A brand that sells palm-sized helicopters and their spares online needs a linear long-throw micro servo. Three of them tilt and lift the rotor's swashplate. Owners fly indoors and outdoors, crash often, and fit spares at a kitchen table. The servo travels by parcel in a small bag and gets lifted out by its lead. One that arrives with a torn wire, or that sticks at an end of its travel, comes back as a return.

It must follow a 1 to 2 ms command pulse, run directly from one lithium cell, and keep its position under load without draining that cell. Sales are expected to be 50,000 a year.

The helicopter fixes these interfaces. Four screw seats lie 14.8 mm apart along the stroke and 13.8 mm across it, for 1.2 mm screws with heads up to 1.8 mm. The seats stand 1 mm above the bay's floor. The link ends in use need cross holes of 0.5, 0.6 and 0.8 mm. The main board takes a three-way JST SH plug of 1.0 mm pitch.

| Need | Target or limit |
|---|---|
| Stroke | 9.1 mm |
| Force at the link, 3.7 V | 0.98 N |
| Full stroke, unloaded, 3.7 V | 0.14 s |
| Holding 0.98 N | no motor current |
| Supply | 3.2 to 4.2 V, at most 0.5 A |
| Size without lead, from the bay's floor | at most 25 long x 20 wide x 10 mm high |
| Mass with lead | at most 2.4 g |
| Air temperature | 0 to 45 °C |
| Random vibration | 0.04 g²/Hz |
| Factory cost | at most 5 US dollars |

# The design

The work at the link is small: 0.98 N over 9.1 mm. The speed is what hurts. 9.1 mm in 0.14 s is 65 mm/s, from something that weighs less than 2.4 g and holds its load without current.

**From a fast motor to a slow link**

A motor this small only gives useful power at high speed. I take a bought coreless motor, 4 mm in diameter and 12 mm long, with 10 ohm and 70,000 rpm unloaded at 3.7 V. At 4.2 V it draws 4.2 / 10 = 0.42 A stalled, and 4.2 / 9.2 = 0.46 A with the coil at 0 °C, against the 0.5 A limit.

A rack is the first idea for the output. At about 59,000 rpm the link should advance 65 / 983 = 0.066 mm per motor turn. A 9-tooth rack pinion of module 0.2 advances 5.65 mm per turn, so it needs a reduction of about 85, which is three small gear stages, and nothing in it locks. A screw of 0.25 mm pitch does most of that reduction by itself. Its lead angle on a 1.04 mm pitch diameter is atan(0.25 / 3.26) = 4.4°, under the 6.6° friction angle of steel on greased acetal (coefficient 0.1, 60° thread), so it holds without current. I choose an M1.2 x 0.25 screw.

The thread needs 0.98 × 0.52 × tan(4.4° + 6.6°) = 0.10 mN m. The link pulls 2.8 mm above the screw's axis, and the nut takes that as a side force of about 0.98 × 2.8 / 2.9 = 0.95 N at each end, whose friction adds 2 × 0.95 × 0.1 × 0.52 = 0.10 mN m. The screw needs 0.20 in all. The motor gives 3.7 V / 7,330 rad/s = 0.5 mN m per ampere, so 0.19 mN m at its 0.37 A stall. Driving the screw directly would stall it. It needs a reduction, and the speed target caps that: allowing 0.015 s for run-up, the motor makes 1,167 × 0.125 = 146 turns, against 36.4 screw turns a stroke, so the ratio can be 4.0 at most. One spur pair of 9 and 34 teeth gives 3.78. The motor then needs 0.20 / 3.78 / 0.9 = 0.059 mN m, under a third of stall.

**Where the motor lies**

In line with the screw, the motor's 12 mm plus 9.1 of stroke, a 4.6 nut and two 1 mm bearings come to 27.7 mm, over the 25 allowed before any gears. With the screw above the motor, the height is 1 + 0.6 for circuit and board, 4 for the motor, 2 for the slider below the screw's axis and 3.8 above it: 11.4 mm against 10. Side by side fits. The gears' centres are 4.31 mm apart, and the can's radius plus half the screw's tunnel takes 4.10 of that at the axes' height.

The gear, 7.16 mm over its tips, reaches 0.78 mm below the board's top face. It therefore runs beyond the board's end, with 0.7 mm between the board and its teeth.

**The board carries everything**

A moulded case with a board inside would add mass and a second set of fixings. I let a 0.6 mm FR4 board, 16.9 x 18 mm, be the chassis. It takes the helicopter's screws directly, and its components hang in the 1 mm below.

One PA6 moulding stands on it. A tunnel 4.3 mm wide and 4.6 high encloses the screw, and two hoops beside it grip the motor with 0.04 mm of interference. That is 1% strain, which PA6 takes, and a raised bridge on each hoop gives. At 50,000 a year a mould with two slides is justified, and one piece of its steel sets both the motor's bed and the bearings' beds. The floor is open under the hoops, so the core reaches inside them and no third slide is needed.

**Screw, slider and stops**

The slider is acetal and is its own nut. A separate brass nut would add a part and a joint, and the cost limit rules it out: the pull puts only about 0.98 / 5.9 = 0.17 MPa on the thread. A wide foot runs between the tunnel's walls and stops the slider from turning. A 1 mm tab comes up through a 1.2 mm slot and carries the three link holes 2.8 mm above the screw.

That lever bends the screw by at most 0.98 × 2.8 = 2.7 N mm, or 39 MPa at the 0.89 mm thread root. I rate the peak force at 1.8 N, but with a slick thread, at a friction of 0.075, a hard stall on a full cell at 0 °C could reach about 4.9 N before the controller cuts off. That is 197 MPa of bending and 8 of pull, all of the 205 MPa yield of annealed 304 stainless, so a harder wire has to be specified before release. The screw is headed from wire, its thread rolled and its ends turned.

Plain thrust faces would add 0.98 × 0.15 × 0.62 = 0.09 mN m, nearly half as much again as the screw needs. So I buy two 681 ball bearings. The lead-end one takes thrust both ways, clamped between a flange on the screw and a brass hexagon collar. The gear-end one floats on its journal.

A fine screw driven into a stop jams, and that is a return. The tunnel's end walls stand 0.73 mm beyond each end of the stroke, and the controller shorts the motor to brake. I estimate 0.7 mm to stop from 65 mm/s.

**Knowing where the slider is**

A bought slide potentiometer costs money and height. A magnetic sensor would sit about 4 mm from the motor's magnet. I print a carbon and a silver track on the board under the tunnel, each 11.6 mm long, and stake a stamped phosphor bronze wiper under the slider. This is the second choice that the cost limit makes. At each end of the stroke 1.25 mm of track remains.

**Wires**

No wire crosses a moving joint. The three lead wires are twisted, soldered behind the motor and beside the tunnel, and buried in a blob of adhesive that takes the pull when someone lifts the servo by its lead. The motor's two wires go to pads beside it. The bridge carries 0.59 A continuously, above the stall current.

**Putting it together**

The wiper is staked to the slider, which goes into the tunnel from below. The screw is wound through it from the lead end, gear seat first, so what lies beyond the thread must slip through the nut. The lead-end bearing drops into its open pocket, the collar is done up, and the second bearing goes into its bed. The motor follows from the rear with its pinion already on; the 2.32 mm pinion passes a 2.6 mm notch. The gear is pressed on next, and pointed tooth ends help it find mesh. Adhesive locks motor, bearings and collar against vibration. Four 0.8 mm screws from below hold the moulding to the board, then the wires are soldered. The servo is replaced whole; the glued joints are not meant for repair.

**Check against the brief**

- Stroke: met, 9.1 mm, with 0.73 mm to the wall at each end. Stopping clear of the walls from full speed isn't shown yet.
- Force: met by calculation, with about three times the needed motor torque at 3.7 V.
- Time: to be tested. 137.5 / 1,167 = 0.118 s, 0.015 s of run-up and 0.001 s for braking early leave 0.006 s for drag, counted until the slider first reaches the stroke's end.
- Holding without current: met by lead angle at a friction of 0.1; a slicker thread and creep under vibration are to be tested.
- Supply: not shown. The motor takes up to 0.46 A, as long as the controller brakes it before reversing it; the controller's own current and the coil's tolerance have to fit in the other 0.04 A.
- Size: met, 22.0 x 16.9 x 8.2 mm against 25 x 20 x 10.
- Mass: met, 2.1 g against 2.4. The motor is 0.73 of it, the board with its parts 0.42.
- Temperature: to be tested. I estimate a coil rise of up to 50 K if it never rests under full load.
- Vibration, the parcel trip and lifting by the lead: to be tested.
- Crashes: not shown. The thread can't yield to a blow on the link, so its load on screw, tab and lead-end bearing has to be worked out.
- Cost: not costed, which has to be done for 50,000 a year before release. The slider as its own nut, the printed tracks and the frame in one moulding serve it.
- Interfaces: the seats' spacing, link holes and plug are met. Following the pulse is to be tested, since the controller's program is not part of this design. A 1.8 mm screw head clears the nearest ear of the moulding by only 0.04 mm, less than the 0.05 mm its screw can shift in the hole, so the ears there have to be cut back.

Weak spots:

- The slider rides on the screw alone, so the link rocks by an estimated 0.1 mm when its load reverses.
- The gear mesh tolerates centres up to 0.12 mm wide, and position, play and run-out use all of it (0.045 + 0.045 + 0.03). Swelling of the nylon is not in that sum, and has to be worked out and given room.
- Begun at the stroke's end, braking from 65 mm/s would have 0.03 mm in hand. Without load or drag the slider would reach 1,167 / 3.78 × 0.25 = 77 mm/s at 3.7 V and 88 on a full cell. Stopping from there takes about 0.83 and 0.95 mm, more than there is, so the controller's program has yet to be made to start braking 0.3 mm before the stroke's end, and to drive on slowly if the slider stops short. On a full cell that leaves 0.73 + 0.3 - 0.95 = 0.08 mm, too little on an estimate: the stop has to be worked out from the rotor's inertia, and the tunnel lengthened to suit. From these speeds the slider stops 0.83 - 0.3 = 0.53 mm past the stroke's end at 3.7 V, and 0.65 on a full cell, and the controller has to drive it back.
- Gears and slot are open to dirt, and need a cover that isn't in the model yet.
- The track inks need a printing step that ordinary board making lacks.

Another need is missed, and I don't accept the hazard: only the controller's cut-off saves a stalled motor, and if that fails after a crash has jammed the link, a full cell puts 4.2 × 0.42 = 1.8 W into the coil, enough to burn a hand or melt the frame. Before release the motor's supply needs a cut-off that works without the controller, which the model that follows doesn't have yet. A plain fuse is no sure answer. It must pass about 0.14 A in loaded moves at 45 °C and up to 0.46 A at each start, yet open at 0 °C on a stall whose current sinks to 4.2 / 13.9 = 0.30 A once the coil is 100 K warmer. Its resistance would also slow a motor that has 0.006 s to spare. The kind of cut-off, its trip point and its place in the 1 mm under the board have to be worked out, and tried on stalled motors.

design.py (build123d, millimetres) builds the pieces and their assembly, and ends with product, the parts list, where each made piece names the folder of its shop programs. Its other words: bodies: what moves as one, the first standing still; joins: how the copies of a body hold; joints: a tree, each at 0 in the pose drawn; flexible: thin and springy; couples: gears, screws, belts and cables; cables: drawn only; order: each copy with the way it comes from, and how far; show: about six seconds of the product at work; stands: false if it is held, hung or bolted down; mounted: what a wall, door or bench holds; set: formed after fitting; part_of: the larger machine; in_place: wound, tied or threaded where it sits; yearly: how many are made in a year; spec: the ratings, loads, sizes and flows of such a product; aside: pushed off its place meanwhile; drives: what moves each axis; tools: tool points with their payload; tolerances: datums, sizes and fits that matter, by piece. Part 1 of 2:

FILE: design.py
"""Linear long-throw micro servo, 2.1 g: 9.1 mm stroke, 0.98 N, 3.2 to 4.2 V.

A coreless motor turns a lead screw through one spur pair. The slider on the screw takes the link
and carries the wiper of a potentiometer that is printed on the board; the board is the chassis.
The screw lies along Y, the gears at +Y. Heights named _H are measured from the board's top face.
"""
from math import acos, cos, degrees, pi, radians, sin, tan

from build123d import *


ON_FLOOR = (Align.CENTER, Align.CENTER, Align.MIN)
DRAFT = 1
SHUT_DRAFT = 3  # on faces where the mould's halves shut on each other

# Ratings
STROKE = 9.1
FORCE = 0.98  # N at 3.7 V; current flows only while the slider moves
STALL_FORCE = 1.8
TRANSIT = 0.14  # seconds at 3.7 V, unloaded

# Board
BOARD_W, BOARD_L, BOARD_T = 16.9, 18, 0.6
CHIP_ROOM = 1  # height of the parts under the board
DECK = CHIP_ROOM + BOARD_T
RELIEF_Y, RELIEF_R = 5.7, 0.5
RELIEF_SCREW_SIDE, RELIEF_MOTOR_SIDE = 1.35, 0.45
MOUNT_X, MOUNT_Y, MOUNT_D = 13.8, 14.8, 1.3  # for the airframe's 1.2 mm screws, with heads up to 1.8
SCREW_HOLE_D, PEG_HOLE_D = 1, 1
MOTOR_PAD = 1.7
RED_PAD, BLUE_PAD = (-6.5, 3.4), (-6.15, -2.8)
LEAD_PAD_X, LEAD_PAD_Y, LEAD_PAD_PITCH = -3.3, -6.6, 1.5  # signal, plus and ground under the glue
LEAD_PADS = [(LEAD_PAD_X + k * LEAD_PAD_PITCH, LEAD_PAD_Y) for k in (-1, 0, 1)]
STRIP_L, STRIP_W, STRIP_T, STRIP_PITCH = 11.6, 1.2, 0.04, 1.5  # the potentiometer's printed tracks

# Gears: involute, 20 degrees
MODULE, PRESSURE_ANGLE = 0.2, 20
PINION_TEETH, GEAR_TEETH = 9, 34
SHIFT, BACKLASH = 0.3, 0.05  # the pinion is shifted out; the gear is shifted in and thinned
SPREAD = 0.01  # on the centres
TIP_EXTRA = 0.2 * MODULE  # on the gear's tips, so that the mesh bears centres 0.06 closer and 0.12 wider
UNDERCUT = 0.02  # at the pinion's roots, where those tips pass
CENTRES = MODULE * (PINION_TEETH + GEAR_TEETH) / 2 + SPREAD
GEAR_Y, GEAR_FACE = 9.6, 0.9
HUB_D, HUB_L = 1.8, 0.1  # on each side of the gear
GEAR_L = GEAR_FACE + 2 * HUB_L
PINION_Y, PINION_FACE = 8.9, 1.8
ROOT_R = 0.25 * MODULE
RIDGE_W, POINT_ANGLE = 0.04, 45  # the teeth's ends that meet first are pointed, and turn each other into mesh
GEAR_BORE, PINION_BORE = 0.78, 0.63  # each about 0.07 under the crests of its shaft's knurl

# Fits in the frame, on the diameter
PRESS = 0.04  # motor
BOND = 0.06  # room for the glue round the lead-end bearing
LEAD_IN = 0.1

# Shafts
AXIS_H, SCREW_X = 2.8, 2.1
MOTOR_X = SCREW_X - CENTRES

# Frame: tunnel
TUNNEL_W, TUNNEL_H, TUNNEL_WALL = 4.3, 4.6, 0.65
TUNNEL_Y0, TUNNEL_Y1 = -10, 9.2
SHOULDER_R, END_R = 1.4, 0.45
ROOM_W, ROOM_H, ROOM_L = TUNNEL_W - 2 * TUNNEL_WALL, TUNNEL_H - TUNNEL_WALL, 15.4
SLOT_W, SLOT_R = 1.2, 0.2
END_HOLE_D = 2.2  # clears the collar, the screw's flange and the inner rings
POCKET_Y, BED_Y = -9.4, 8.3  # where the bearings begin: the lead end's takes all thrust, the gear end's floats
CORING_L, CORING_H = 1.2, 0.7  # under the pocket

# Frame: motor cradle, hoops and ears
CRADLE_Y0, CRADLE_R = -4.3, 0.6
FRONT_WALL, NOSE_NOTCH_D = 0.6, 2.6
HOOP_YS, HOOP_W, HOOP_WALL = (5.4, -0.8), 1.8, 0.6
NOTCH_W, BRIDGE_W, BRIDGE_RISE, BRIDGE_FLANK = 1, 1.5, 0.45, 35
NOTCH_R, BRIDGE_R = 0.2, 0.6
EAR_D, EAR_H, EAR_BLEND, PILOT_D = 2, 2, 0.4, 0.65
EARS = [(-4.95, 7.1), (-4.95, -0.4), (5, 7.8), (5, -7.8)]
PEGS, PEG_D, PEG_L = [(-0.5, 7.3), (-0.5, -3.1)], 0.9, 0.5
PEG_FLATS = 0.65  # across the second peg, which lets the frame swell along its length

# Frame screw, thread-forming
FIX_D, FIX_L, FIX_PITCH, FIX_HEAD_D, FIX_HEAD_T = 0.8, 2.4, 0.2, 1.6, 0.4

# Ball bearing 681
BEARING_ID, BEARING_OD, BEARING_B = 1, 3, 1
INNER_RING_D, OUTER_RING_D, BALL_D = 1.6, 2.4, 0.6

# Lead screw M1.2 x 0.25, 6g and unplated, in a nut tapped 6G: 0.04 or more of play on the pitch diameter
THREAD_D, PITCH, TAP_DRILL = 1.2, 0.25, 1
BLANK_D = 1.01  # the wire, which becomes the thread's pitch diameter
JOURNAL_D = BEARING_ID - 0.01  # at the most, so that it slides into a bore of 1 +0/-0.008
SCREW_Y0, SCREW_Y1 = -11.3, GEAR_Y + GEAR_L
SCREW_L = SCREW_Y1 - SCREW_Y0
FLANGE_D, FLANGE_T, FLANGE_AT = 1.5, 0.4, POCKET_Y + BEARING_B - SCREW_Y0  # the thrust shoulder
THREAD_FROM, THREAD_TO = -ROOM_L / 2 + LEAD_IN - SCREW_Y0, ROOM_L / 2 - LEAD_IN - SCREW_Y0
JOURNAL_FROM = THREAD_TO + PITCH
KNURL_D, KNURL_FROM = 0.8, GEAR_Y - SCREW_Y0  # the gear's seat; its knurl, 0.85 over the crests, is drawn plain

# Collar: a hexagon nut M1 x 0.25, which clamps the lead-end bearing's inner ring against the flange
COLLAR_AF, COLLAR_L = 1.7, 1.3
TIP_THREAD_D, TIP_THREAD_L = 1, POCKET_Y - SCREW_Y0 + 1.5 * LEAD_IN  # the thread ends inside the bearing
DAB_D, DAB_L = 1.6, 0.55  # its thread lock, kept inside the overall length

# Slider; its heights are measured from the screw's axis
SLIDER_Y = 0.4
TAB_L, TAB_T, TAB_TOP, TAB_R, TAB_EDGE_R = 4.6, 1, 3.8, 0.9, 0.3
NUT_W, NUT_TOP, NUT_R = 2.3, 0.9, 0.4
FOOT_L, FOOT_W, FOOT_TOP, FOOT_BOTTOM = 4.8, 2.8, -1, -2  # it runs between the tunnel's walls, against turning
MOUTH_D = 1.4  # the countersinks that lead the screw into the nut
LINK_HOLES, LINK_PITCH, LINK_RISE = (0.8, 0.6, 0.5), 1.2, 2.8
LEDGE_L, LEDGE_H = 0.3, 0.15  # the wiper's root lies square against it
STUD_D, STUD_HEAD_D, STUD_HEAD_T = 0.6, 1, 0.25

# Wiper, as fitted; free, it is bent further by the preload's angle, and so presses with 0.06 N a strip
# That angle also makes up for the inks, which lie in a window of the solder mask, lower than they are drawn
WIPER_T, WIPER_R, WIPER_ROOT, WIPER_HOLE_D = 0.06, 0.3, 1.2, 0.65
LEAF_W, SLIT_W, SLIT_START, WIPER_CORNER = 0.6, 0.1, 0.8, 0.1
FORK_W, LEAF_TAPER = 0.5, 4  # the gap between the leaves at their root, from where they narrow to the contacts
LEAF_ANGLE, TIP_ANGLE, TIP_L, WIPER_PRELOAD = 15, 45, 0.3, 9
WIPER_W, WIPER_Y = STRIP_PITCH + LEAF_W, -FOOT_L / 2 + LEDGE_L
STUD_Y = WIPER_Y + WIPER_ROOT / 2
WIPER_DROP = AXIS_H + FOOT_BOTTOM - STRIP_T
LEAF_L = (WIPER_DROP - WIPER_T - (2 * WIPER_R + WIPER_T) * (1 - cos(radians(LEAF_ANGLE)))) / sin(radians(LEAF_ANGLE))
CONTACT_Y = (WIPER_Y + WIPER_ROOT + LEAF_L * cos(radians(LEAF_ANGLE))
             + (2 * WIPER_R + WIPER_T) * sin(radians(LEAF_ANGLE)))

# Coreless motor; lengths are measured from its rear face
MOTOR_D, MOTOR_L, MOTOR_Y = 4, 12, -4.2
SHAFT_D, SHAFT_L = 0.7, 14.5
KNURL_GROOVES, KNURL_DEPTH = 10, 0.09  # under the pinion
CAN_WALL, CAN_FRONT, CAN_EDGE_R, NOSE_D, NOSE_L = 0.2, 0.4, 0.3, 2, 0.3
CAP_PROUD, LEAD_OUT_PITCH = 0.1, 2.4
CAP_T, THRUST_AT = 0.8, 0.4
TUBE_D, TUBE_BORE, TUBE_FROM, BUSH_L = 1.5, 1.2, 3, 1
MAGNET_D, MAGNET_FROM, MAGNET_L = 2.7, 3, 7.5
COIL_D, COIL_BORE, COIL_FROM, COIL_L = 3.4, 2.9, 2.2, 8.8
COMMUTATOR_D, COMMUTATOR_FROM, ROTOR_HUB_T, SEGMENT_GAP = 1.1, 1, 0.5, 0.08
BRUSH_D, BRUSH_L, BRUSH_AT, BRUSH_POST_D = 0.1, 1.8, 1.5, 0.45
OIL_GAP = 0.03

# Lead: three wires, twisted to the left. x, y, z and the twist's radius; from each row to the next is a third of a turn
WIRE_D, MOTOR_WIRE_D = 0.8, 0.5
LEAD_PATH = [(-4.8, -12.7, 2.1, 0.8), (-6.1, -16.9, 2, 0.8), (-7.4, -20.9, 1.9, 0.65), (-7.8, -25, 1.8, 0.55),
             (-7.1, -29.6, 1.5, 0.6), (-5.4, -32.9, 1.3, 0.7), (-3.2, -35.4, 1.1, 0.65), (-1.1, -37.8, 1, 0.55),
             (1, -40.1, 1, 0.5), (3.1, -42.4, 1, 0.5), (5.2, -44.4, 1.1, 0.5), (7, -46, 1.3, 0.55)]
RED_WIRE = [(-3.9, -5.1, 4.6), (-4.9, -5.2, 5.1), (-5.7, -4.4, 5.7), (-5.9, -2.7, 6.2), (-5.6, -0.4, 6.4),
            (-5, 1.5, 6.1), (-5, 2.1, 4.7), (-5.5, 2.4, 3.2)]
BLUE_WIRE = [(-1.3, -5.2, 4.4), (-2.4, -5.3, 5), (-3.8, -4.6, 5.8), (-4.9, -3, 5.6), (-5.6, -0.8, 4.9),
             (-6.6, 0, 4), (-6.7, -0.6, 2.9)]

# Glue, solder and label
# The lead's glue stays clear of the mounting screw's head beside it
GLUE_OUTLINE = [(-5.7, -7.2), (-5.3, -8.5), (-3.9, -8.8), (-2.2, -8.6), (-0.4, -8.8), (0.9, -7.6), (0, -6.1),
                (-1.6, -5.7), (-3.3, -5.2), (-5.2, -5.7)]
GLUE_LAYERS = [(0, 0.97), (0.45, 1), (1, 0.9), (1.4, 0.68), (1.62, 0.4), (1.7, 0.1)]  # height, share of the outline
WIRE_H, GLUED_L = 0.5, 2.2
WIRE_STARTS = [(-2, 6), (-8, 14), (-12, 10)]  # grey, red, black: degrees toward +X, and up from the board
SOLDER_H = 0.8
LEAD_JOINT = 1  # the solder on a wire of the lead, across
BEAD_W, BEAD_FROM, BEAD_TO = 0.45, 20, 170  # the motor's glue: behind the front hoop, degrees up from the tunnel's side
RUN_H = 3.7  # the same glue, where it has run along the groove between motor and tunnel
WEDGE_H, WEDGE_L = 4.1, 0.8  # the glue on both sides of the gear-end bearing
LABEL_W, LABEL_T, LABEL_FLAG, LABEL_DROOP, LABEL_AT = 3, 0.06, 7.7, 1.2, 3

# Plug: JST SHR-03V-S-B, 1.0 pitch
PLUG_AT, PLUG_HEADING, PLUG_ROLL = (10.5, -48.4), -51, 12
PLUG_L, PLUG_W, PLUG_T, PLUG_PITCH = 5, 3.4, 2.8, 1
GRIP_W, GRIP_L, STEP_W, STEP_L = 5, 1, 4, 1.9
KEY_T, KEY_L, PLUG_EDGE = 0.6, 2.2, 0.2
LANCE_FROM, LANCE_TO, LANCE_W, LANCE_GAP = 1.6, 3.4, 0.6, 0.25
LANCE_SUNK = 0.2
CAVITY_W, CAVITY_T, CAVITY_L = 0.84, 1.6, 4.5
CONTACT_L, CONTACT_WALL, PIN_W, PIN_T = 3.7, 0.12, 0.3, 0.9


def slope(angle):
    return tan(radians(angle))


def across(y):
    """The sketch plane across the screw at y: its x is X, its y is Z, and it faces -Y."""
    return Plane.XZ.offset(-y)


def board_outline():
    with BuildSketch() as outline:
        Rectangle(BOARD_W, BOARD_L)
        with Locations((BOARD_W / 2, 0)):
            RectangleRounded(2 * RELIEF_SCREW_SIDE, 2 * RELIEF_Y, RELIEF_R, mode=Mode.SUBTRACT)
        with Locations((-BOARD_W / 2 + RELIEF_MOTOR_SIDE - 2 * RELIEF_R, 0)):
            RectangleRounded(4 * RELIEF_R, 2 * RELIEF_Y, RELIEF_R, mode=Mode.SUBTRACT)
    return outline.sketch


def make_board():
    """On top lie the potentiometer's two printed tracks: the carbon resistor toward the motor, and the silver collector."""
    with BuildPart() as board:
        extrude(board_outline(), BOARD_T)
        with GridLocations(MOUNT_X, MOUNT_Y, 2, 2):
            Hole(MOUNT_D / 2)
        with Locations(*EARS):
            Hole(SCREW_HOLE_D / 2)
        with Locations(*PEGS):
            Hole(PEG_HOLE_D / 2)
        with Locations((SCREW_X, CONTACT_Y, BOARD_T)):
            with GridLocations(STRIP_PITCH, 0, 2, 1):
                Box(STRIP_W, STRIP_L, STRIP_T, align=ON_FLOOR)
    return board.part


def arch(width, height, radius):
    """A drafted section of the tunnel with round shoulders, standing on the board."""
    with BuildSketch() as section:
        with Locations((SCREW_X, 0)):
            Trapezoid(width, height, 90 - DRAFT, align=(Align.CENTER, Align.MIN))
        fillet(section.vertices().group_by(Axis.Y)[-1], radius)
    return section.sketch


def tunnel_body():
    with BuildPart() as body:
        extrude(across(TUNNEL_Y1) * arch(TUNNEL_W, TUNNEL_H, SHOULDER_R), TUNNEL_Y1 - TUNNEL_Y0, dir=(0, -1, 0))
        with BuildSketch(Plane.YZ.offset(SCREW_X)):
            with Locations((TUNNEL_Y0, 0)):
                Trapezoid(TUNNEL_Y1 - TUNNEL_Y0, TUNNEL_H + 1, 90 - DRAFT / 2, align=Align.MIN)
        extrude(amount=TUNNEL_W, both=True, mode=Mode.INTERSECT)
        ends = body.faces().sort_by(Axis.Y)
        fillet([e for face in (ends[0], ends[-1]) for e in face.edges() if e.center().Z > 0.1], END_R)
    return body.part


def tunnel_room():
    """Where the slider runs; its end walls are the hard stops."""
    with BuildPart() as room:
        extrude(across(0) * arch(ROOM_W, ROOM_H, SHOULDER_R - TUNNEL_WALL), ROOM_L, both=True)
        with BuildSketch(Plane.YZ.offset(SCREW_X)):
            Trapezoid(ROOM_L, TUNNEL_H, 90 - DRAFT / 2, align=(Align.CENTER, Align.MIN))
        extrude(amount=TUNNEL_W, both=True, mode=Mode.INTERSECT)
    return room.part


def hoop_section(radius, bridge_w, blend):
    """A ring's upper half with the raised bridge that lets it give, on legs down to the board."""
    top = AXIS_H + radius + BRIDGE_RISE
    with BuildSketch() as section:
        with Locations((MOTOR_X, AXIS_H)):
            Circle(radius)
        with Locations((MOTOR_X, top)):
            Trapezoid(bridge_w + radius * slope(BRIDGE_FLANK), radius / 2, 90 - BRIDGE_FLANK, align=(Align.CENTER, Align.MAX))
        fillet(section.vertices().filter_by_position(Axis.Y, AXIS_H + radius / 2, top), blend)
        with Locations((MOTOR_X, 0)):
            Trapezoid(2 * (radius + AXIS_H * slope(DRAFT)), AXIS_H, 90 - DRAFT, align=(Align.CENTER, Align.MIN))
    return section.sketch


def hoop_slices(section):
    """That section over the width of both hoops, whose sides lean so that the mould can shut on them."""
    top = AXIS_H + MOTOR_D / 2 + HOOP_WALL + BRIDGE_RISE
    with BuildPart() as slices:
        extrude(across(0) * section, BOARD_L / 2, both=True)
        with BuildSketch(Plane.YZ):
            with Locations(*[(y, 0) for y in HOOP_YS]):
                Trapezoid(HOOP_W + 2 * top * slope(SHUT_DRAFT), top + 1, 90 - SHUT_DRAFT, align=(Align.CENTER, Align.MIN))
        extrude(amount=BOARD_W, both=True, mode=Mode.INTERSECT)
    return slices.part


def hoop_windows():
    """The room in the hoops, open down through the cradle's floor."""
    return hoop_slices(hoop_section((MOTOR_D - PRESS) / 2, NOTCH_W, NOTCH_R))


def lead_end_bore(run_out=0.0):
    with BuildPart() as bore:
        with BuildSketch(across(-ROOM_L / 2 + LEAD_IN)):
            with Locations((SCREW_X, AXIS_H)):
                Circle(END_HOLE_D / 2)
        extrude(amount=-ROOM_L / 2 + LEAD_IN - TUNNEL_Y0 + run_out)
    return bore.part


def gear_end_bore(run_out=0.0):
    with BuildPart() as bore:
        with BuildSketch(across(ROOM_L / 2 - LEAD_IN)):
            with Locations((SCREW_X, AXIS_H)):
                Circle(END_HOLE_D / 2)
        extrude(amount=ROOM_L / 2 - LEAD_IN - TUNNEL_Y1 - run_out)
    return bore.part


def trough(x, diameter):
    """A round bed on a shaft's axis that opens upward with draft."""
    with BuildSketch() as section:
        with Locations((x, AXIS_H)):
            Circle(diameter / 2)
        rise, r = TUNNEL_H - AXIS_H + LEAD_IN, diameter / 2
        Polygon((x - r, AXIS_H), (x + r, AXIS_H), (x + r + rise * slope(DRAFT), AXIS_H + rise),
                (x - r - rise * slope(DRAFT), AXIS_H + rise), align=None)
    return section.sketch


def bearing_bed():
    """The gear-end 681 bearing's: open at the top, with a shoulder behind it and a lead-in at its mouth."""
    mouth = TUNNEL_Y1 - 3 * LEAD_IN
    with BuildPart() as bed:
        extrude(across(BED_Y) * trough(SCREW_X, BEARING_OD), mouth - BED_Y, dir=(0, 1, 0))
        loft([across(mouth) * trough(SCREW_X, BEARING_OD), across(TUNNEL_Y1) * trough(SCREW_X, BEARING_OD + LEAD_IN)])
    return bed.part


def end_coring():
    """It takes the lump out of the overhanging end, from below."""
    with BuildPart() as coring:
        with BuildSketch():
            with Locations((SCREW_X, POCKET_Y + CORING_L / 2)):
                RectangleRounded(ROOM_W, CORING_L, SLOT_R)
        extrude(amount=CORING_H, taper=SHUT_DRAFT)
    return coring.part


def pilot_holes():
    with BuildPart() as holes:
        with Locations(*EARS):
            Cylinder(PILOT_D / 2, EAR_H, align=ON_FLOOR)
            Cone(PILOT_D / 2 + LEAD_IN, PILOT_D / 2, 2 * LEAD_IN, align=ON_FLOOR)
    return holes.part


def make_frame():
    motor_front, hoop_r = MOTOR_Y + MOTOR_L, MOTOR_D / 2 + HOOP_WALL
    cradle_x = MOTOR_X - hoop_r - AXIS_H * slope(DRAFT)
    with BuildPart() as frame:
        # cradle, up to the motor's axis
        with BuildSketch() as cradle:
            with Locations((cradle_x, CRADLE_Y0)):
                Rectangle(SCREW_X - cradle_x, motor_front + FRONT_WALL - CRADLE_Y0, align=Align.MIN)
            fillet(cradle.vertices().group_by(Axis.X)[0].sort_by(Axis.Y)[0], CRADLE_R)
            fillet(cradle.vertices().group_by(Axis.X)[0].sort_by(Axis.Y)[-1], CRADLE_R / 2)
        extrude(amount=AXIS_H, taper=DRAFT)
        add(hoop_slices(hoop_section(hoop_r, BRIDGE_W, BRIDGE_R)))
        add(tunnel_body())
        # ears; those beside the tunnel run straight into its wall
        with BuildSketch():
            with Locations(*EARS):
                Circle(EAR_D / 2)
            with Locations(*[(x, y) for x, y in EARS if x > SCREW_X]):
                Rectangle(EAR_D / 2, EAR_D, align=(Align.MAX, Align.CENTER))
        extrude(amount=EAR_H, taper=DRAFT)
        # blends where the ears meet the cradle's and the tunnel's side walls
        upright = [e for e in frame.edges() if abs(e.center().Z - EAR_H / 2) < 0.1 and abs(e.center().Y) < EARS[-2][1] - EAR_D / 4]
        fillet([e for e in upright if min(abs(e.center().X - x) for x in (cradle_x, SCREW_X + TUNNEL_W / 2)) < 0.1], EAR_BLEND)
        # the motor's bed, closed by a front wall with a notch that the pinion passes
        with BuildSketch(across(motor_front)):
            with Locations((MOTOR_X, AXIS_H)):
                Circle((MOTOR_D - PRESS) / 2)
        extrude(amount=BOARD_L, mode=Mode.SUBTRACT)
        extrude(across(motor_front) * trough(MOTOR_X, NOSE_NOTCH_D), 2 * FRONT_WALL, dir=(0, 1, 0), mode=Mode.SUBTRACT)
        add(hoop_windows(), mode=Mode.SUBTRACT)
        add(tunnel_room(), mode=Mode.SUBTRACT)
        add(end_coring(), mode=Mode.SUBTRACT)
        add(pilot_holes(), mode=Mode.SUBTRACT)
        # slot for the tab
        with BuildSketch(Plane((SCREW_X, 0, ROOM_H))):
            RectangleRounded(SLOT_W, ROOM_L - 2 * LEAD_IN, SLOT_R)
        extrude(amount=2 * TUNNEL_WALL, taper=-SHUT_DRAFT, mode=Mode.SUBTRACT)
        # pocket and bed for the two 681 bearings
        extrude(across(POCKET_Y - BOND / 2) * trough(SCREW_X, BEARING_OD + BOND), BEARING_B + BOND, dir=(0, 1, 0), mode=Mode.SUBTRACT)
        add(bearing_bed(), mode=Mode.SUBTRACT)
        add(lead_end_bore(LEAD_IN), mode=Mode.SUBTRACT)
        add(gear_end_bore(), mode=Mode.SUBTRACT)
        # pegs that set the frame over the strips
        with Locations(*[(x, y, -PEG_L) for x, y in PEGS]):
            Cylinder(PEG_D / 2, PEG_L, align=ON_FLOOR)
        chamfer(frame.edges().group_by(Axis.Z)[0], 2 * LEAD_IN)
        with BuildSketch():
            with Locations(PEGS[1]):
                Circle(PEG_HOLE_D / 2)
                Rectangle(PEG_HOLE_D, PEG_FLATS, mode=Mode.SUBTRACT)
        extrude(amount=-PEG_L, mode=Mode.SUBTRACT)
    return frame.part


def tooth_radii(teeth, shift):
    """Root and tip; the gear's tips are long, and the pinion's roots as much deeper."""
    middle = MODULE * (teeth / 2 + shift)
    return middle - 1.25 * MODULE - TIP_EXTRA * (teeth == PINION_TEETH), middle + MODULE + TIP_EXTRA * (teeth == GEAR_TEETH)


def toothed_outline(teeth, shift, thinned=0.0):
    """Involute teeth, the first on +X."""
    alpha = radians(PRESSURE_ANGLE)
    pitch_r = MODULE * teeth / 2
    base_r, (root_r, tip_r) = pitch_r * cos(alpha), tooth_radii(teeth, shift)
    thickness = MODULE * (pi / 2 + 2 * shift * tan(alpha)) - thinned

    def half_angle(r):
        roll = acos(min(base_r / r, 1))
        return degrees(thickness / (2 * pitch_r) + tan(alpha) - alpha - tan(roll) + roll)

    def polar(r, angle):
        return r * cos(radians(angle)), r * sin(radians(angle))

    start_r, step = max(base_r, root_r), 360 / teeth
    radii = (start_r, (start_r + tip_r) / 2, tip_r)
    foot = half_angle(start_r) - degrees(UNDERCUT / root_r) * (teeth == PINION_TEETH)
    with BuildSketch() as outline:
        with BuildLine():
            for middle in (k * step for k in range(teeth)):
                for side in (-1, 1):
                    ThreePointArc(*[polar(r, middle + side * half_angle(r)) for r in radii])
                    if root_r < start_r:
                        Line(polar(root_r, middle + side * foot), polar(start_r, middle + side * half_angle(start_r)))
                ThreePointArc(*[polar(tip_r, middle + side * half_angle(tip_r)) for side in (-1, 0, 1)])
                ThreePointArc(*[polar(root_r, middle + a) for a in (foot, step / 2, step - foot)])
        make_face()
        fillet([v for v in outline.vertices() if Vector(v).length < root_r + ROOT_R / 10], ROOT_R)
    return outline.sketch


def tooth_points(teeth, shift, end, inward):
    """What is taken off the teeth's ends at z = end to point them; they lie toward inward, 1 or -1."""
    root_r, tip_r = tooth_radii(teeth, shift)
    deep = (MODULE - RIDGE_W / 2) * slope(POINT_ANGLE)
    with BuildPart() as wedges:
        with BuildSketch(Plane.YZ.offset(root_r + 2 * ROOT_R)):
            for side in (-1, 1):
                with BuildLine():
                    Polyline((side * RIDGE_W / 2, end), (side * MODULE, end), (side * MODULE, end + inward * deep), close=True)
                make_face()
        extrude(amount=tip_r - root_r, dir=(1, 0, 0))
    return wedges.part


def shaft_bore(diameter, length):
    """A tight bore with a lead-in at z = 0."""
    bore_r = diameter / 2
    with BuildPart() as bore:
        Cylinder(bore_r, length, align=ON_FLOOR)
        Cone(bore_r + LEAD_IN / 2, bore_r, 3 * LEAD_IN, align=ON_FLOOR)
    return bore.part


def make_gear():
    with BuildPart() as gear:
        extrude(Plane.XY.offset(HUB_L) * toothed_outline(GEAR_TEETH, -SHIFT, BACKLASH), GEAR_FACE, dir=(0, 0, 1))
        with PolarLocations(0, GEAR_TEETH):
            add(tooth_points(GEAR_TEETH, -SHIFT, HUB_L, 1), mode=Mode.SUBTRACT)
        Cylinder(HUB_D / 2, GEAR_L, align=ON_FLOOR)
        add(shaft_bore(GEAR_BORE, GEAR_L), mode=Mode.SUBTRACT)
    return gear.part


def make_pinion():
    with BuildPart() as pinion:
        extrude(toothed_outline(PINION_TEETH, SHIFT), PINION_FACE, dir=(0, 0, 1))
        with PolarLocations(0, PINION_TEETH):
            add(tooth_points(PINION_TEETH, SHIFT, PINION_FACE, -1), mode=Mode.SUBTRACT)
        add(shaft_bore(PINION_BORE, PINION_FACE), mode=Mode.SUBTRACT)
    return pinion.part


def make_lead_screw():
    """From z = 0: the collar's thread, a journal for a 681 bearing, the flange, the lead thread, a journal, the gear's seat."""
    with BuildPart() as screw:
        Cylinder(JOURNAL_D / 2, KNURL_FROM - 2 * LEAD_IN, align=ON_FLOOR)
        chamfer(screw.edges().sort_by(Axis.Z)[0], 1.5 * LEAD_IN)
        with Locations((0, 0, KNURL_FROM - 2 * LEAD_IN)):
            Cone(JOURNAL_D / 2, JOURNAL_D / 2 - LEAD_IN / 4, 2 * LEAD_IN, align=ON_FLOOR)
        with Locations((0, 0, KNURL_FROM)):
            Cylinder(KNURL_D / 2, GEAR_L, align=ON_FLOOR)
        chamfer(screw.edges().sort_by(Axis.Z)[-1], LEAD_IN)
        with Locations((0, 0, FLANGE_AT)):
            Cylinder(FLANGE_D / 2, FLANGE_T, align=ON_FLOOR)
            Cylinder(BLANK_D / 2, JOURNAL_FROM - FLANGE_AT, align=ON_FLOOR)
        with Locations((0, 0, THREAD_FROM)):
            Cylinder(THREAD_D / 2, THREAD_TO - THREAD_FROM, align=ON_FLOOR)
    return screw.part


def make_collar():
    """Its corners are chamfered, so that only a round face bears on the inner ring."""
    face_r, corner_r = INNER_RING_D / 2, COLLAR_AF / 2 / cos(radians(30))
    rise = (corner_r - face_r) * slope(30)
    with BuildPart() as collar:
        with BuildSketch():
            RegularPolygon(corner_r, 6)
        extrude(amount=COLLAR_L)
        with BuildSketch(Plane.XZ):
            Polygon((0, 0), (face_r, 0), (2 * corner_r - face_r, 2 * rise), (2 * corner_r - face_r, COLLAR_L - 2 * rise),
                    (face_r, COLLAR_L), (0, COLLAR_L), align=None)
        revolve(axis=Axis.Z, mode=Mode.INTERSECT)
        Hole(TIP_THREAD_D / 2)
    return collar.part


def nut_mouth(side):
    """The countersink at that end of the nut, -1 or 1."""
    with BuildPart() as mouth:
        with Locations(Plane((0, side * TAB_L / 2, 0), z_dir=(0, -side, 0))):
            Cone(MOUTH_D / 2, 0, MOUTH_D / 2, align=ON_FLOOR)
    return mouth.part


def make_slider(tapped=True, staked=True):
    """Foot, nut and tab in one; the origin lies on the screw's axis. A ledge and a stud under the foot hold the wiper."""
    with BuildPart() as slider:
        with BuildSketch(Plane.YZ) as tab:
            Rectangle(TAB_L, TAB_TOP, align=(Align.CENTER, Align.MIN))
            fillet(tab.vertices().group_by(Axis.Y)[-1], TAB_R)
        extrude(amount=TAB_T / 2, both=True)
        fillet([e for e in slider.edges() if abs(e.center().X) > TAB_T / 4 and e.center().Z > 0.1], TAB_EDGE_R)
        with BuildSketch(Plane.XZ) as nut:
            with Locations((0, FOOT_TOP)):
                Rectangle(NUT_W, NUT_TOP - FOOT_TOP, align=(Align.CENTER, Align.MIN))
            fillet(nut.vertices().group_by(Axis.Y)[-1], NUT_R)
        extrude(amount=TAB_L / 2, both=True)
        with BuildSketch(Plane.XY.offset(FOOT_BOTTOM)):
            RectangleRounded(FOOT_W, FOOT_L, 2 * LEAD_IN)
        extrude(amount=FOOT_TOP - FOOT_BOTTOM)
        with Locations((0, WIPER_Y - LEDGE_L / 2, FOOT_BOTTOM - LEDGE_H)):
            Box(WIPER_W, LEDGE_L, LEDGE_H, align=ON_FLOOR)
        with BuildSketch(Plane.YZ):
            for k, diameter in enumerate(LINK_HOLES):
                with Locations(((k - 1) * LINK_PITCH, LINK_RISE)):
                    Circle(diameter / 2)
        extrude(amount=TAB_T, both=True, mode=Mode.SUBTRACT)
        Cylinder((THREAD_D if tapped else TAP_DRILL) / 2, FOOT_L, rotation=(90, 0, 0), mode=Mode.SUBTRACT)
        for side in (-1, 1) if tapped else (-1,):
            add(nut_mouth(side), mode=Mode.SUBTRACT)
        stud_l = WIPER_T if staked else WIPER_T + STUD_HEAD_T * (STUD_HEAD_D / STUD_D) ** 2
        with Locations((0, STUD_Y, FOOT_BOTTOM - stud_l)):
            Cylinder(STUD_D / 2, stud_l, align=ON_FLOOR)
            if staked:
                Cylinder(STUD_HEAD_D / 2, STUD_HEAD_T, align=(Align.CENTER, Align.CENTER, Align.MAX))
    return slider.part


def make_wiper():
    """Two tapered leaves of two fingers each, on a flat root whose upper face is z = 0."""
    fork_y, mouth = WIPER_Y + WIPER_ROOT - WIPER_CORNER, FORK_W / 2 + FOOT_L * slope(LEAF_TAPER)
    with BuildPart() as wiper:
        with BuildSketch(Plane.YZ):
            with BuildLine():
                root = PolarLine((WIPER_Y, -WIPER_T / 2), WIPER_ROOT, 0)
                knee = JernArc(root @ 1, root % 1, WIPER_R + WIPER_T / 2, -LEAF_ANGLE)
                leaf = PolarLine(knee @ 1, LEAF_L, -LEAF_ANGLE)
                contact = JernArc(leaf @ 1, leaf % 1, WIPER_R + WIPER_T / 2, TIP_ANGLE)
                PolarLine(contact @ 1, TIP_L, TIP_ANGLE - LEAF_ANGLE)
            trace(line_width=WIPER_T)
        extrude(amount=WIPER_W / 2, both=True)
        with BuildSketch() as gaps:
            Polygon((-FORK_W / 2, fork_y), (FORK_W / 2, fork_y), (mouth, fork_y + FOOT_L), (-mouth, fork_y + FOOT_L), align=None)
            fillet(gaps.vertices(), WIPER_CORNER)
            with Locations((0, STUD_Y)):
                Circle(WIPER_HOLE_D / 2)
            with Locations((0, WIPER_Y + WIPER_ROOT + SLIT_START + FOOT_L / 2)):
                with GridLocations(STRIP_PITCH, 0, 2, 1):
                    SlotOverall(FOOT_L, SLIT_W, rotation=90)
        extrude(amount=AXIS_H, both=True, mode=Mode.SUBTRACT)
    return wiper.part


def sleeve(diameter, bore, start, length):
    """A plain ring on the motor's axis."""
    with BuildPart() as ring:
        with BuildSketch(Plane.XY.offset(start)):
            Circle(diameter / 2)
            Circle(bore / 2, mode=Mode.SUBTRACT)
        extrude(amount=length)
    return ring.part


def make_motor_bearing_tube():
    return sleeve(TUBE_D, TUBE_BORE, TUBE_FROM, MOTOR_L + NOSE_L - TUBE_FROM)


def make_motor_bush():
    return sleeve(TUBE_BORE, SHAFT_D + OIL_GAP, 0, BUSH_L)


def make_motor_magnet():
    return sleeve(MAGNET_D, TUBE_D, MAGNET_FROM, MAGNET_L)


def make_motor_coil():
    """A self-supporting cup that turns between the magnet and the can."""
    return sleeve(COIL_D, COIL_BORE, COIL_FROM, COIL_L)


def make_motor_can():
    with BuildPart() as can:
        with Locations((0, 0, CAP_PROUD)):
            Cylinder(MOTOR_D / 2, MOTOR_L - CAP_PROUD, align=ON_FLOOR)
        fillet(can.edges().sort_by(Axis.Z)[-1], CAN_EDGE_R)
        Cylinder(NOSE_D / 2, MOTOR_L + NOSE_L, align=ON_FLOOR)
        Cylinder(MOTOR_D / 2 - CAN_WALL, MOTOR_L - CAN_FRONT, align=ON_FLOOR, mode=Mode.SUBTRACT)
        Hole(TUBE_D / 2)
    return can.part


def make_motor_end_cap():
    """It takes the shaft's thrust and carries the posts of the brushes; the wires leave through it."""
    brush_y = (COMMUTATOR_D + BRUSH_D) / 2
    with BuildPart() as cap:
        Cylinder(MOTOR_D / 2 - CAN_WALL / 2, CAP_PROUD, align=ON_FLOOR)
        Cylinder(MOTOR_D / 2 - CAN_WALL, CAP_T, align=ON_FLOOR)
        with Locations((0, 0, THRUST_AT)):
            Cylinder(COMMUTATOR_D / 2, CAP_T, align=ON_FLOOR, mode=Mode.SUBTRACT)
        with Locations(*[(side * LEAD_OUT_PITCH / 2, side * brush_y, CAP_T) for side in (-1, 1)]):
            Cylinder(BRUSH_POST_D / 2, BRUSH_AT - CAP_T - BRUSH_D / 2, align=ON_FLOOR)
        with GridLocations(LEAD_OUT_PITCH, 0, 2, 1):
            Cylinder(MOTOR_WIRE_D / 2 + OIL_GAP, THRUST_AT, align=ON_FLOOR, mode=Mode.SUBTRACT)
    return cap.part


def make_motor_brush():
    with BuildPart() as brush:
        with BuildSketch(Plane.YZ.offset(LEAD_OUT_PITCH / 2 + BRUSH_D)):
            with Locations(((COMMUTATOR_D + BRUSH_D) / 2, BRUSH_AT)):
                Circle(BRUSH_D / 2)
        extrude(amount=-BRUSH_L)
    return brush.part


def make_motor_shaft():
    """Its end has a straight knurl, which drives the pinion."""
    with BuildPart() as shaft:
        with Locations((0, 0, THRUST_AT)):
            Cylinder(SHAFT_D / 2, SHAFT_L, align=ON_FLOOR)
        chamfer(shaft.edges().filter_by(GeomType.CIRCLE), LEAD_IN)
        with BuildSketch(Plane.XY.offset(PINION_Y - MOTOR_Y)):
            with PolarLocations(SHAFT_D / 2, KNURL_GROOVES):
                RegularPolygon(KNURL_DEPTH, 4)
        extrude(amount=PINION_FACE + LEAD_IN, mode=Mode.SUBTRACT)
    return shaft.part


def make_motor_commutator():
    """Three segments, on the hub that carries the coil."""
    with BuildPart() as commutator:
        with Locations((0, 0, COMMUTATOR_FROM)):
            Cylinder(COMMUTATOR_D / 2, COIL_FROM - COMMUTATOR_FROM, align=ON_FLOOR)
            with PolarLocations(COMMUTATOR_D / 2, 3):
                Box(2 * SEGMENT_GAP, SEGMENT_GAP, COIL_FROM - COMMUTATOR_FROM, align=ON_FLOOR, mode=Mode.SUBTRACT)
        with Locations((0, 0, COIL_FROM)):
            Cylinder(COIL_BORE / 2, ROTOR_HUB_T, align=ON_FLOOR)
        Hole(SHAFT_D / 2)
    return commutator.part


def bearing_ring(diameter, bore):
    """A ring of the 681 bearing, with its raceway."""
    with BuildPart() as ring:
        with BuildSketch(Plane.XZ) as section:
            with Locations((bore / 2, 0)):
                Rectangle((diameter - bore) / 2, BEARING_B, align=Align.MIN)
            chamfer(section.vertices(), LEAD_IN / 2)
            with Locations(((BEARING_ID + BEARING_OD) / 4, BEARING_B / 2)):
                Circle(BALL_D / 2, mode=Mode.SUBTRACT)
        revolve(axis=Axis.Z)
    return ring.part


def make_bearing_outer_ring():
    return bearing_ring(BEARING_OD, OUTER_RING_D)


def make_bearing_inner_ring():
    """With its six balls."""
    with BuildPart() as ring:
        add(bearing_ring(INNER_RING_D, BEARING_ID))
        with Locations((0, 0, BEARING_B / 2)):
            with PolarLocations((BEARING_ID + BEARING_OD) / 4 - LEAD_IN / 5, 6):
                Sphere(BALL_D / 2)
    return ring.part


def make_frame_screw():
    """Pan head with a cross recess; the shank points to -Z."""
    with BuildPart() as screw:
        Cylinder(FIX_HEAD_D / 2, FIX_HEAD_T, align=ON_FLOOR)
        fillet(screw.edges().sort_by(Axis.Z)[-1], FIX_HEAD_T / 2)
        Cylinder(FIX_D / 2, FIX_L, align=(Align.CENTER, Align.CENTER, Align.MAX))
        chamfer(screw.edges().sort_by(Axis.Z)[0], FIX_PITCH)
        with BuildSketch(Plane.XY.offset(FIX_HEAD_T)):
            for angle in (0, 90):
                Rectangle(FIX_D + FIX_PITCH, FIX_PITCH, rotation=angle)
        extrude(amount=-FIX_HEAD_T * 3 / 4, mode=Mode.SUBTRACT)
    return screw.part


def solder_mound(width):
    with BuildPart() as mound:
        for height, share, corner in ((0, 1, 0.15), (0.5, 0.85, 0.35), (0.85, 0.55, 0.45), (1, 0.2, 0.48)):
            with BuildSketch(Plane.XY.offset(height * SOLDER_H)):
                RectangleRounded(share * width, share * width, corner * share * width)
        loft()
    return mound.part


def make_pad_solder():
    """It holds a motor wire on its square pad."""
    return solder_mound(MOTOR_PAD)


def make_lead_solder():
    """It holds a wire of the lead on its pad, under the glue."""
    return solder_mound(LEAD_JOINT)


def make_motor_glue():
    """The bead that locks the motor: it lies against the front hoop, runs in under its bridge, and along the tunnel."""
    can, behind = MOTOR_D / 2, HOOP_YS[0] - HOOP_W / 2
    with BuildPart() as bead:
        with BuildSketch(across(HOOP_YS[0])):
            with Locations((SCREW_X - TUNNEL_W / 2, AXIS_H)):
                Rectangle(2 * BEAD_W, RUN_H - AXIS_H, align=(Align.CENTER, Align.MIN))
            with Locations((MOTOR_X, AXIS_H)):
                Circle(can, mode=Mode.SUBTRACT)
        extrude(amount=HOOP_YS[0] - HOOP_YS[1])
        with BuildSketch(Plane(Location((MOTOR_X, 0, AXIS_H), (0, -BEAD_FROM, 0)))):
            Polygon((can, behind - BEAD_W), (can + BEAD_W, behind), (can + BEAD_W, HOOP_YS[0]), (can, HOOP_YS[0]), align=None)
        revolve(axis=Axis((MOTOR_X, 0, AXIS_H), (0, -1, 0)), revolution_arc=BEAD_TO - BEAD_FROM)
        add(make_frame(), mode=Mode.SUBTRACT)
    return bead.part


def make_bearing_glue():
    """It fills the wedges between the gear-end bearing and the walls of its bed, and closes over the ring."""
    with BuildPart() as glue:
        with BuildSketch(across(BED_Y)):
            with BuildLine():
                ThreePointArc((SCREW_X - ROOM_W / 2 - LEAD_IN, WEDGE_H), (SCREW_X, AXIS_H + BEARING_OD / 2 + LEAD_IN),
                              (SCREW_X + ROOM_W / 2 + LEAD_IN, WEDGE_H))
                Polyline((SCREW_X + ROOM_W / 2 + LEAD_IN, WEDGE_H), (SCREW_X + ROOM_W / 2 + LEAD_IN, AXIS_H + 3 * LEAD_IN),
                         (SCREW_X - ROOM_W / 2 - LEAD_IN, AXIS_H + 3 * LEAD_IN), (SCREW_X - ROOM_W / 2 - LEAD_IN, WEDGE_H))
            make_face()
            add(trough(SCREW_X, BEARING_OD), mode=Mode.INTERSECT)
            with Locations((SCREW_X, AXIS_H)):
                Circle(BEARING_OD / 2, mode=Mode.SUBTRACT)
        extrude(amount=-WEDGE_L)
    return glue.part


def make_collar_glue():
    """The dab of thread lock round the screw's tip, against the collar."""
    with BuildPart() as dab:
        Cylinder(DAB_D / 2, DAB_L, align=ON_FLOOR)
        fillet(dab.edges().sort_by(Axis.Z)[-1], (DAB_D - TIP_THREAD_D) / 2 - LEAD_IN / 2)
        Hole(JOURNAL_D / 2)
    return dab.part


def wire_start(pad):
    """The plane across a wire of the lead on its pad, -1, 0 or 1: Z runs along the wire, out of the glue."""
    turn, rise = map(radians, WIRE_STARTS[pad + 1])
    return Plane((*LEAD_PADS[pad + 1], WIRE_H), z_dir=(sin(turn) * cos(rise), -cos(turn) * cos(rise), sin(rise)))


def make_strain_relief():
    """The blob of glue over the lead's three joints; it leans on the tunnel."""
    middle = sum((Vector(p) for p in GLUE_OUTLINE), Vector()) / len(GLUE_OUTLINE)
    with BuildPart() as blob:
        for height, share in GLUE_LAYERS:
            with BuildSketch(Plane.XY.offset(height)):
                with BuildLine():
                    Spline([middle + (Vector(p) - middle) * share for p in GLUE_OUTLINE], periodic=True)
                make_face()
        loft()
        split(bisect_by=Plane.YZ.offset(SCREW_X - TUNNEL_W / 2), keep=Keep.BOTTOM)
        with Locations(*LEAD_PADS):
            add(make_lead_solder(), mode=Mode.SUBTRACT)
        for pad in (-1, 0, 1):
            with BuildSketch(wire_start(pad)):
                Circle(WIRE_D / 2 + OIL_GAP)
            extrude(amount=2 * GLUED_L, mode=Mode.SUBTRACT)
    return blob.part


def make_label():
    """A strip folded round the lead, which lies along Z; both ends are stuck together as a flag toward +X."""
    inside = LEAD_PATH[LABEL_AT][3] + WIRE_D / 2 + LABEL_T
    with BuildPart() as label:
        with BuildSketch():
            with BuildLine():
                Spline((0, inside + LABEL_T / 2), (2 * inside, -LABEL_DROOP / 4), (LABEL_FLAG / 2, -LABEL_DROOP), (LABEL_FLAG, -LABEL_DROOP / 2),
                       tangents=((1, 0), (1, 0.3)))
            trace(line_width=2 * LABEL_T)
            Circle(inside + LABEL_T)
            Circle(inside, mode=Mode.SUBTRACT)
        extrude(amount=LABEL_W / 2, both=True)
    return label.part


def make_plug_housing():
    """The wires enter at x = 0, on z = 0; the lances lie on top."""
    from_rear = (Align.MIN, Align.CENTER, Align.CENTER)
    with BuildPart() as housing:
        Box(PLUG_L, PLUG_W, PLUG_T, align=from_rear)
        fillet(housing.faces().sort_by(Axis.X)[-1].edges(), PLUG_EDGE)
        Box(STEP_L, STEP_W, PLUG_T, align=from_rear)
        with BuildSketch():
            RectangleRounded(GRIP_L, GRIP_W, PLUG_EDGE, align=(Align.MIN, Align.CENTER))
        extrude(amount=PLUG_T / 2, both=True)
        with BuildSketch(Plane.XZ):
            with Locations((STEP_L + KEY_L / 2 - KEY_T / 2, -KEY_T / 2)):
                SlotOverall(KEY_L + KEY_T, KEY_T)
        extrude(amount=STEP_W / 2, both=True)
        with GridLocations(0, PLUG_PITCH, 1, 3):
            Box(CAVITY_L, CAVITY_W, CAVITY_T, align=from_rear, mode=Mode.SUBTRACT)
            Box(PLUG_L, PIN_W, PIN_T, align=from_rear, mode=Mode.SUBTRACT)
        with BuildSketch(Plane.XY.offset(PLUG_T / 2)):
            with Locations(((LANCE_FROM + LANCE_TO + LANCE_GAP) / 2, 0)):
                Rectangle(LANCE_TO + LANCE_GAP - LANCE_FROM, GRIP_W)
            with Locations(((LANCE_FROM + LANCE_TO) / 2, 0)):
                with GridLocations(0, PLUG_PITCH, 1, 3):
                    Rectangle(LANCE_TO - LANCE_FROM, LANCE_W, mode=Mode.SUBTRACT)
        extrude(amount=-2 * LANCE_SUNK, mode=Mode.SUBTRACT)
        with Locations((LANCE_TO, 0, PLUG_T / 2)):
            with GridLocations(0, PLUG_PITCH, 1, 3):
                Box(LANCE_GAP, LANCE_W, PLUG_T, align=from_rear, mode=Mode.SUBTRACT)
    return housing.part


def make_plug_contact():
    """A crimp barrel behind a socket that grips the header's pin."""
    from_rear = (Align.MIN, Align.CENTER, Align.CENTER)
    with BuildPart() as contact:
        with Locations((CAVITY_L - CONTACT_L, 0)):
            Cylinder(CAVITY_W / 2, CONTACT_L / 2, rotation=(0, 90, 0), align=ON_FLOOR)
        with Locations((CAVITY_L - CONTACT_L / 2, 0)):
            Box(CONTACT_L / 2, CAVITY_W, CAVITY_T, align=from_rear)
        with Locations((CAVITY_L - CONTACT_L / 2 + CONTACT_WALL, 0)):
            Box(CONTACT_L / 2, PIN_W, CAVITY_T - 2 * CONTACT_WALL, align=from_rear, mode=Mode.SUBTRACT)
    return contact.part


def on_axis(x, y, spin=0.0):
    """The place of a round piece on a shaft: its Z points toward the gears."""
    return Location((x, y, DECK + AXIS_H), (-90, 0, spin))


LEAD_LINE = Edge.make_spline([Vector(row[:3]) for row in LEAD_PATH], parameters=list(range(len(LEAD_PATH))))
PLUG_PLACE = (Pos(*PLUG_AT, PLUG_T / 2 * cos(radians(PLUG_ROLL)) + GRIP_W / 2 * sin(radians(PLUG_ROLL)))
              * Rot(0, 0, PLUG_HEADING) * Rot(-PLUG_ROLL, 0, 0))


def lead_frame(third):
    """A plane across the lead, so many thirds of a turn from its start: Z along the lead, Y up."""
    before, at, after = (Vector(LEAD_LINE.geom_adaptor().Value(third + step)) for step in (-0.01, 0, 0.01))
    along = (after - before).normalized()
    return Plane(at, x_dir=Vector(0, 0, 1).cross(along), z_dir=along)


def spot(point, way=None):
    """A point of a cable on the fixed body."""
    return ["frame", [round(v, 2) for v in point]] + ([[round(v, 3) for v in way]] if way else [])


def lead_wire(finish, on_top, pad, way_in_plug):
    """One wire from its pad to its contact; it lies uppermost at the lead's point on_top."""
    def twisted(third):
        row = min(int(third), len(LEAD_PATH) - 2)
        radius = LEAD_PATH[row][3] + (third - row) * (LEAD_PATH[row + 1][3] - LEAD_PATH[row][3])
        angle = radians(120 * (third - on_top))
        return lead_frame(third).from_local_coords((radius * sin(angle), radius * cos(angle), 0))

    start, plug = Plane(Pos(0, 0, DECK) * wire_start(pad).location), Plane(PLUG_PLACE)
    thirds = [k / 2 for k in range(2 * len(LEAD_PATH) - 1)]
    through = [spot(start.from_local_coords((0, 0, along)), start.z_dir) for along in (0, GLUED_L)]
    through += [spot(twisted(t), (twisted(t + 0.01) - twisted(t - 0.01)).normalized()) for t in thirds]
    through += [spot(plug.from_local_coords((depth, way_in_plug * PLUG_PITCH, 0)), plug.x_dir) for depth in (0, CAVITY_L - CONTACT_L)]
    return {"d": WIRE_D, "finish": finish, "through": through}


def motor_wire(finish, side, path, pad):
    start = (MOTOR_X + side * LEAD_OUT_PITCH / 2, MOTOR_Y, DECK + AXIS_H)
    points = [Vector(p) for p in (start, *path, (*pad, DECK + SOLDER_H / 2))]
    ways = [Vector(0, -1, 0), *(b - a for a, b in zip(points, points[2:])), points[-1] - points[-2]]
    return {"d": MOTOR_WIRE_D, "finish": finish, "through": [spot(p, w.normalized()) for p, w in zip(points, ways)]}

if __name__ == "__main__":
    motor = on_axis(MOTOR_X, MOTOR_Y)
    slider = Pos(SCREW_X, SLIDER_Y, DECK + AXIS_H)
    bearings = [on_axis(SCREW_X, POCKET_Y), on_axis(SCREW_X, BED_Y)]
    frame_screw, pad_solder, contact = make_frame_screw(), make_pad_solder(), make_plug_contact()
    inner_ring, outer_ring = make_bearing_inner_ring(), make_bearing_outer_ring()
    bush, brush, lead_solder = make_motor_bush(), make_motor_brush(), make_lead_solder()
    assembly = Compound(children=[
        Pos(0, 0, CHIP_ROOM) * make_board(),  # Board-1
        Pos(0, 0, DECK) * make_frame(),  # Frame-1
        *[Location((x, y, CHIP_ROOM), (180, 0, 0)) * frame_screw for x, y in EARS],  # Frame screw
        motor * make_motor_can(),  # Motor can-1
        motor * make_motor_bearing_tube(),  # Motor bearing tube-1
        *[motor * Pos(0, 0, z) * bush for z in (TUBE_FROM, MOTOR_L + NOSE_L - BUSH_L)],  # Motor bush
        motor * make_motor_magnet(),  # Motor magnet-1
        motor * make_motor_end_cap(),  # Motor end cap-1
        *[motor * Rot(0, 0, angle) * brush for angle in (0, 180)],  # Motor brush
        motor * make_motor_shaft(),  # Motor shaft-1
        motor * make_motor_commutator(),  # Motor commutator-1
        motor * make_motor_coil(),  # Motor coil-1
        Pos(0, 0, DECK) * make_motor_glue(),  # Motor glue-1
        on_axis(MOTOR_X, PINION_Y, 180 / PINION_TEETH) * make_pinion(),  # Pinion-1
        on_axis(SCREW_X, GEAR_Y) * make_gear(),  # Gear-1
        on_axis(SCREW_X, SCREW_Y0) * make_lead_screw(),  # Lead screw-1
        *[place * inner_ring for place in bearings],  # Bearing inner ring
        *[place * outer_ring for place in bearings],  # Bearing outer ring
        on_axis(SCREW_X, POCKET_Y - COLLAR_L) * make_collar(),  # Collar-1
        on_axis(SCREW_X, POCKET_Y - COLLAR_L) * Rot(180, 0, 0) * make_collar_glue(),  # Collar glue-1
        Pos(0, 0, DECK) * make_bearing_glue(),  # Bearing glue-1
        slider * make_slider(),  # Slider-1
        slider * Pos(0, 0, FOOT_BOTTOM) * make_wiper(),  # Wiper-1
        *[Pos(*pad, DECK) * pad_solder for pad in (RED_PAD, BLUE_PAD)],  # Pad solder
        *[Pos(*pad, DECK) * lead_solder for pad in LEAD_PADS],  # Lead solder
        Pos(0, 0, DECK) * make_strain_relief(),  # Strain relief-1
        lead_frame(LABEL_AT).location * Rot(0, 180, 0) * make_label(),  # Label-1
        PLUG_PLACE * make_plug_housing(),  # Plug housing-1
        *[PLUG_PLACE * Pos(0, way * PLUG_PITCH, 0) * contact for way in (-1, 0, 1)],  # Plug contact
    ])

MOTOR = "coreless DC motor 4 x 12, 3.7 V, 10 ohm, 0.37 A stall, 70000 rpm, shaft 0.7 with knurled end"
BEARING = "ball bearing 681, 1 x 3 x 1"
PLUG = "plug JST SHR-03V-S-B with SSH-003T crimp contacts, 1.0 pitch, 1 A"
SOLDER = "solder Sn96.5Ag3Cu0.5"
NATURAL = "#c9c8c2 plastic"
STATOR = ["Motor can-1", "Motor bearing tube-1", "Motor bush-1", "Motor bush-2", "Motor magnet-1", "Motor end cap-1",
          "Motor brush-1", "Motor brush-2"]
ROTOR = ["Motor shaft-1", "Motor commutator-1", "Motor coil-1"]
FRAME_SCREWS = [f"Frame screw-{k + 1}" for k in range(len(EARS))]
LEAD_SOLDERS = [f"Lead solder-{k + 1}" for k in range(len(LEAD_PADS))]
CONTACTS = ["Plug contact-1", "Plug contact-2", "Plug contact-3"]
SCREW_ON = [0, FLANGE_AT + 3 * LEAD_IN, 0]  # screw and slider stand so far toward the gears while the thrust bearing goes in
LOW, HIGH = -STROKE / 2 - SLIDER_Y, STROKE / 2 - SLIDER_Y

product = {
    "name": "Linear long-throw micro servo",
    "yearly": 50000,
    "pieces": {
        "Board": {"folder": "board", "material": "FR4", "finish": "#1f7a45 plastic"},
        "Frame": {"folder": "frame", "material": "PA6", "finish": NATURAL},
        "Pinion": {"folder": "pinion", "material": "PA6", "finish": NATURAL},
        "Gear": {"folder": "gear", "material": "PA6", "finish": NATURAL},
        "Lead screw": {"folder": "lead_screw", "material": "stainless steel 304", "finish": "stainless steel",
                       "threads": [{"male": True, "d": THREAD_D, "pitch": PITCH, "from": [0, 0, THREAD_FROM], "to": [0, 0, THREAD_TO]},
                                   {"male": True, "d": TIP_THREAD_D, "pitch": PITCH, "from": [0, 0, 0], "to": [0, 0, TIP_THREAD_L]}]},
        "Collar": {"folder": "collar", "material": "brass C360", "finish": "brass",
                   "threads": [{"male": False, "d": TIP_THREAD_D, "pitch": PITCH, "from": [0, 0, 0], "to": [0, 0, COLLAR_L]}]},
        "Slider": {"folder": "slider", "material": "acetal (POM)", "finish": "#d6d5cf plastic", "set": True,
                   "threads": [{"male": False, "d": THREAD_D, "pitch": PITCH, "from": [0, -TAB_L / 2, 0], "to": [0, TAB_L / 2, 0]}]},
        "Wiper": {"folder": "wiper", "material": "phosphor bronze", "finish": "gold", "flexible": True},
        "Frame screw": {"bought": "thread-forming pan head screw 0.8 x 2.4, cross recess", "material": "steel", "finish": "blackened steel",
                        "threads": [{"male": True, "d": FIX_D, "pitch": -FIX_PITCH, "from": [0, 0, 0], "to": [0, 0, -FIX_L]}]},
        "Motor can": {"bought": MOTOR, "material": "steel", "finish": "nickel", "grams": 0.24},
        "Motor bearing tube": {"bought": MOTOR, "material": "brass", "finish": "brass", "grams": 0.04},
        "Motor bush": {"bought": MOTOR, "material": "sintered bronze", "finish": "bronze", "grams": 0.005},
        "Motor magnet": {"bought": MOTOR, "material": "NdFeB", "finish": "nickel", "grams": 0.26},
        "Motor end cap": {"bought": MOTOR, "material": "PBT-GF30", "finish": "#c4c6c8 plastic", "grams": 0.015},
        "Motor brush": {"bought": MOTOR, "material": "nickel silver", "finish": "silver"},
        "Motor shaft": {"bought": MOTOR, "material": "stainless steel 420", "finish": "stainless steel", "grams": 0.04},
        "Motor commutator": {"bought": MOTOR, "material": "silver alloy on PBT", "finish": "silver", "grams": 0.01},
        "Motor coil": {"bought": MOTOR, "material": "copper", "finish": "copper", "grams": 0.11},
        "Bearing inner ring": {"bought": BEARING, "material": "bearing steel 100Cr6", "finish": "stainless steel", "grams": 0.013},
        "Bearing outer ring": {"bought": BEARING, "material": "bearing steel 100Cr6", "finish": "stainless steel", "grams": 0.017},
        "Pad solder": {"bought": SOLDER, "material": "tin", "finish": "tin", "grams": 0.01},
        "Lead solder": {"bought": SOLDER, "material": "tin", "finish": "tin", "grams": 0.004},
        "Motor glue": {"bought": "acrylic adhesive, dispensed", "finish": "#b9a468 plastic", "grams": 0.001},
        "Bearing glue": {"bought": "acrylic adhesive, dispensed", "finish": "#8a7250 plastic", "grams": 0.001},
        "Collar glue": {"bought": "thread lock adhesive, dispensed", "finish": "#8c7c6c plastic", "grams": 0.001},
        "Strain relief": {"bought": "white electronics adhesive, dispensed", "finish": "#d3d5d8 plastic", "grams": 0.03},
        "Label": {"bought": "self-adhesive polyester flag label", "material": "PET", "finish": "#c8c8ca plastic", "grams": 0.006},
        "Plug housing": {"bought": PLUG, "material": "PBT", "finish": "#dcdcd8 plastic", "grams": 0.045},
        "Plug contact": {"bought": PLUG, "material": "phosphor bronze", "finish": "tin", "grams": 0.01},
    },
    "bodies": {
        "frame": ["Board-1", "Frame-1"],
        "slider": ["Slider-1", "Wiper-1"],
        "screw": ["Lead screw-1", "Gear-1", "Collar-1", "Collar glue-1", "Bearing inner ring-1", "Bearing inner ring-2"],
        "rotor": [*ROTOR, "Pinion-1"],
    },
    "joins": [
        ["Motor can-1", "Frame-1", "press"], ["Motor glue-1", "Motor can-1", "glue"], ["Motor glue-1", "Frame-1", "glue"],
        ["Pinion-1", "Motor shaft-1", "press"], ["Gear-1", "Lead screw-1", "press"],  # both onto a knurl
        ["Bearing outer ring-1", "Frame-1", "glue"],  # the pocket's cheeks take the thrust, the glue keeps it from lifting
        ["Bearing glue-1", "Bearing outer ring-2", "glue"], ["Bearing glue-1", "Frame-1", "glue"],
        ["Collar glue-1", "Collar-1", "glue"], ["Collar glue-1", "Lead screw-1", "glue"],
        ["Slider-1", "Wiper-1", "stake"],
        ["Pad solder-1", "Board-1", "solder"], ["Pad solder-2", "Board-1", "solder"],
        *[[name, "Board-1", "solder"] for name in LEAD_SOLDERS],
        ["Strain relief-1", "Board-1", "glue"],
    ],
    "joints": [
        {"name": "stroke", "type": "slide", "on": "frame", "moves": "slider", "at": [SCREW_X, SLIDER_Y, DECK + AXIS_H],
         "axis": [0, 1, 0], "range": [LOW, HIGH]},
        {"name": "screw", "type": "hinge", "on": "frame", "moves": "screw", "at": [SCREW_X, 0, DECK + AXIS_H], "axis": [0, 1, 0]},
        {"name": "rotor", "type": "hinge", "on": "frame", "moves": "rotor", "at": [MOTOR_X, 0, DECK + AXIS_H], "axis": [0, 1, 0]},
    ],
    # Thread and teeth are lightly greased; the tracks have a film of contact oil.
    "couples": [
        {"follows": "screw", "drive": "stroke", "ratio": -360 / PITCH, "between": ["Lead screw-1", "Slider-1"]},
        {"follows": "rotor", "drive": "screw", "ratio": -GEAR_TEETH / PINION_TEETH, "between": ["Pinion-1", "Gear-1"]},
    ],
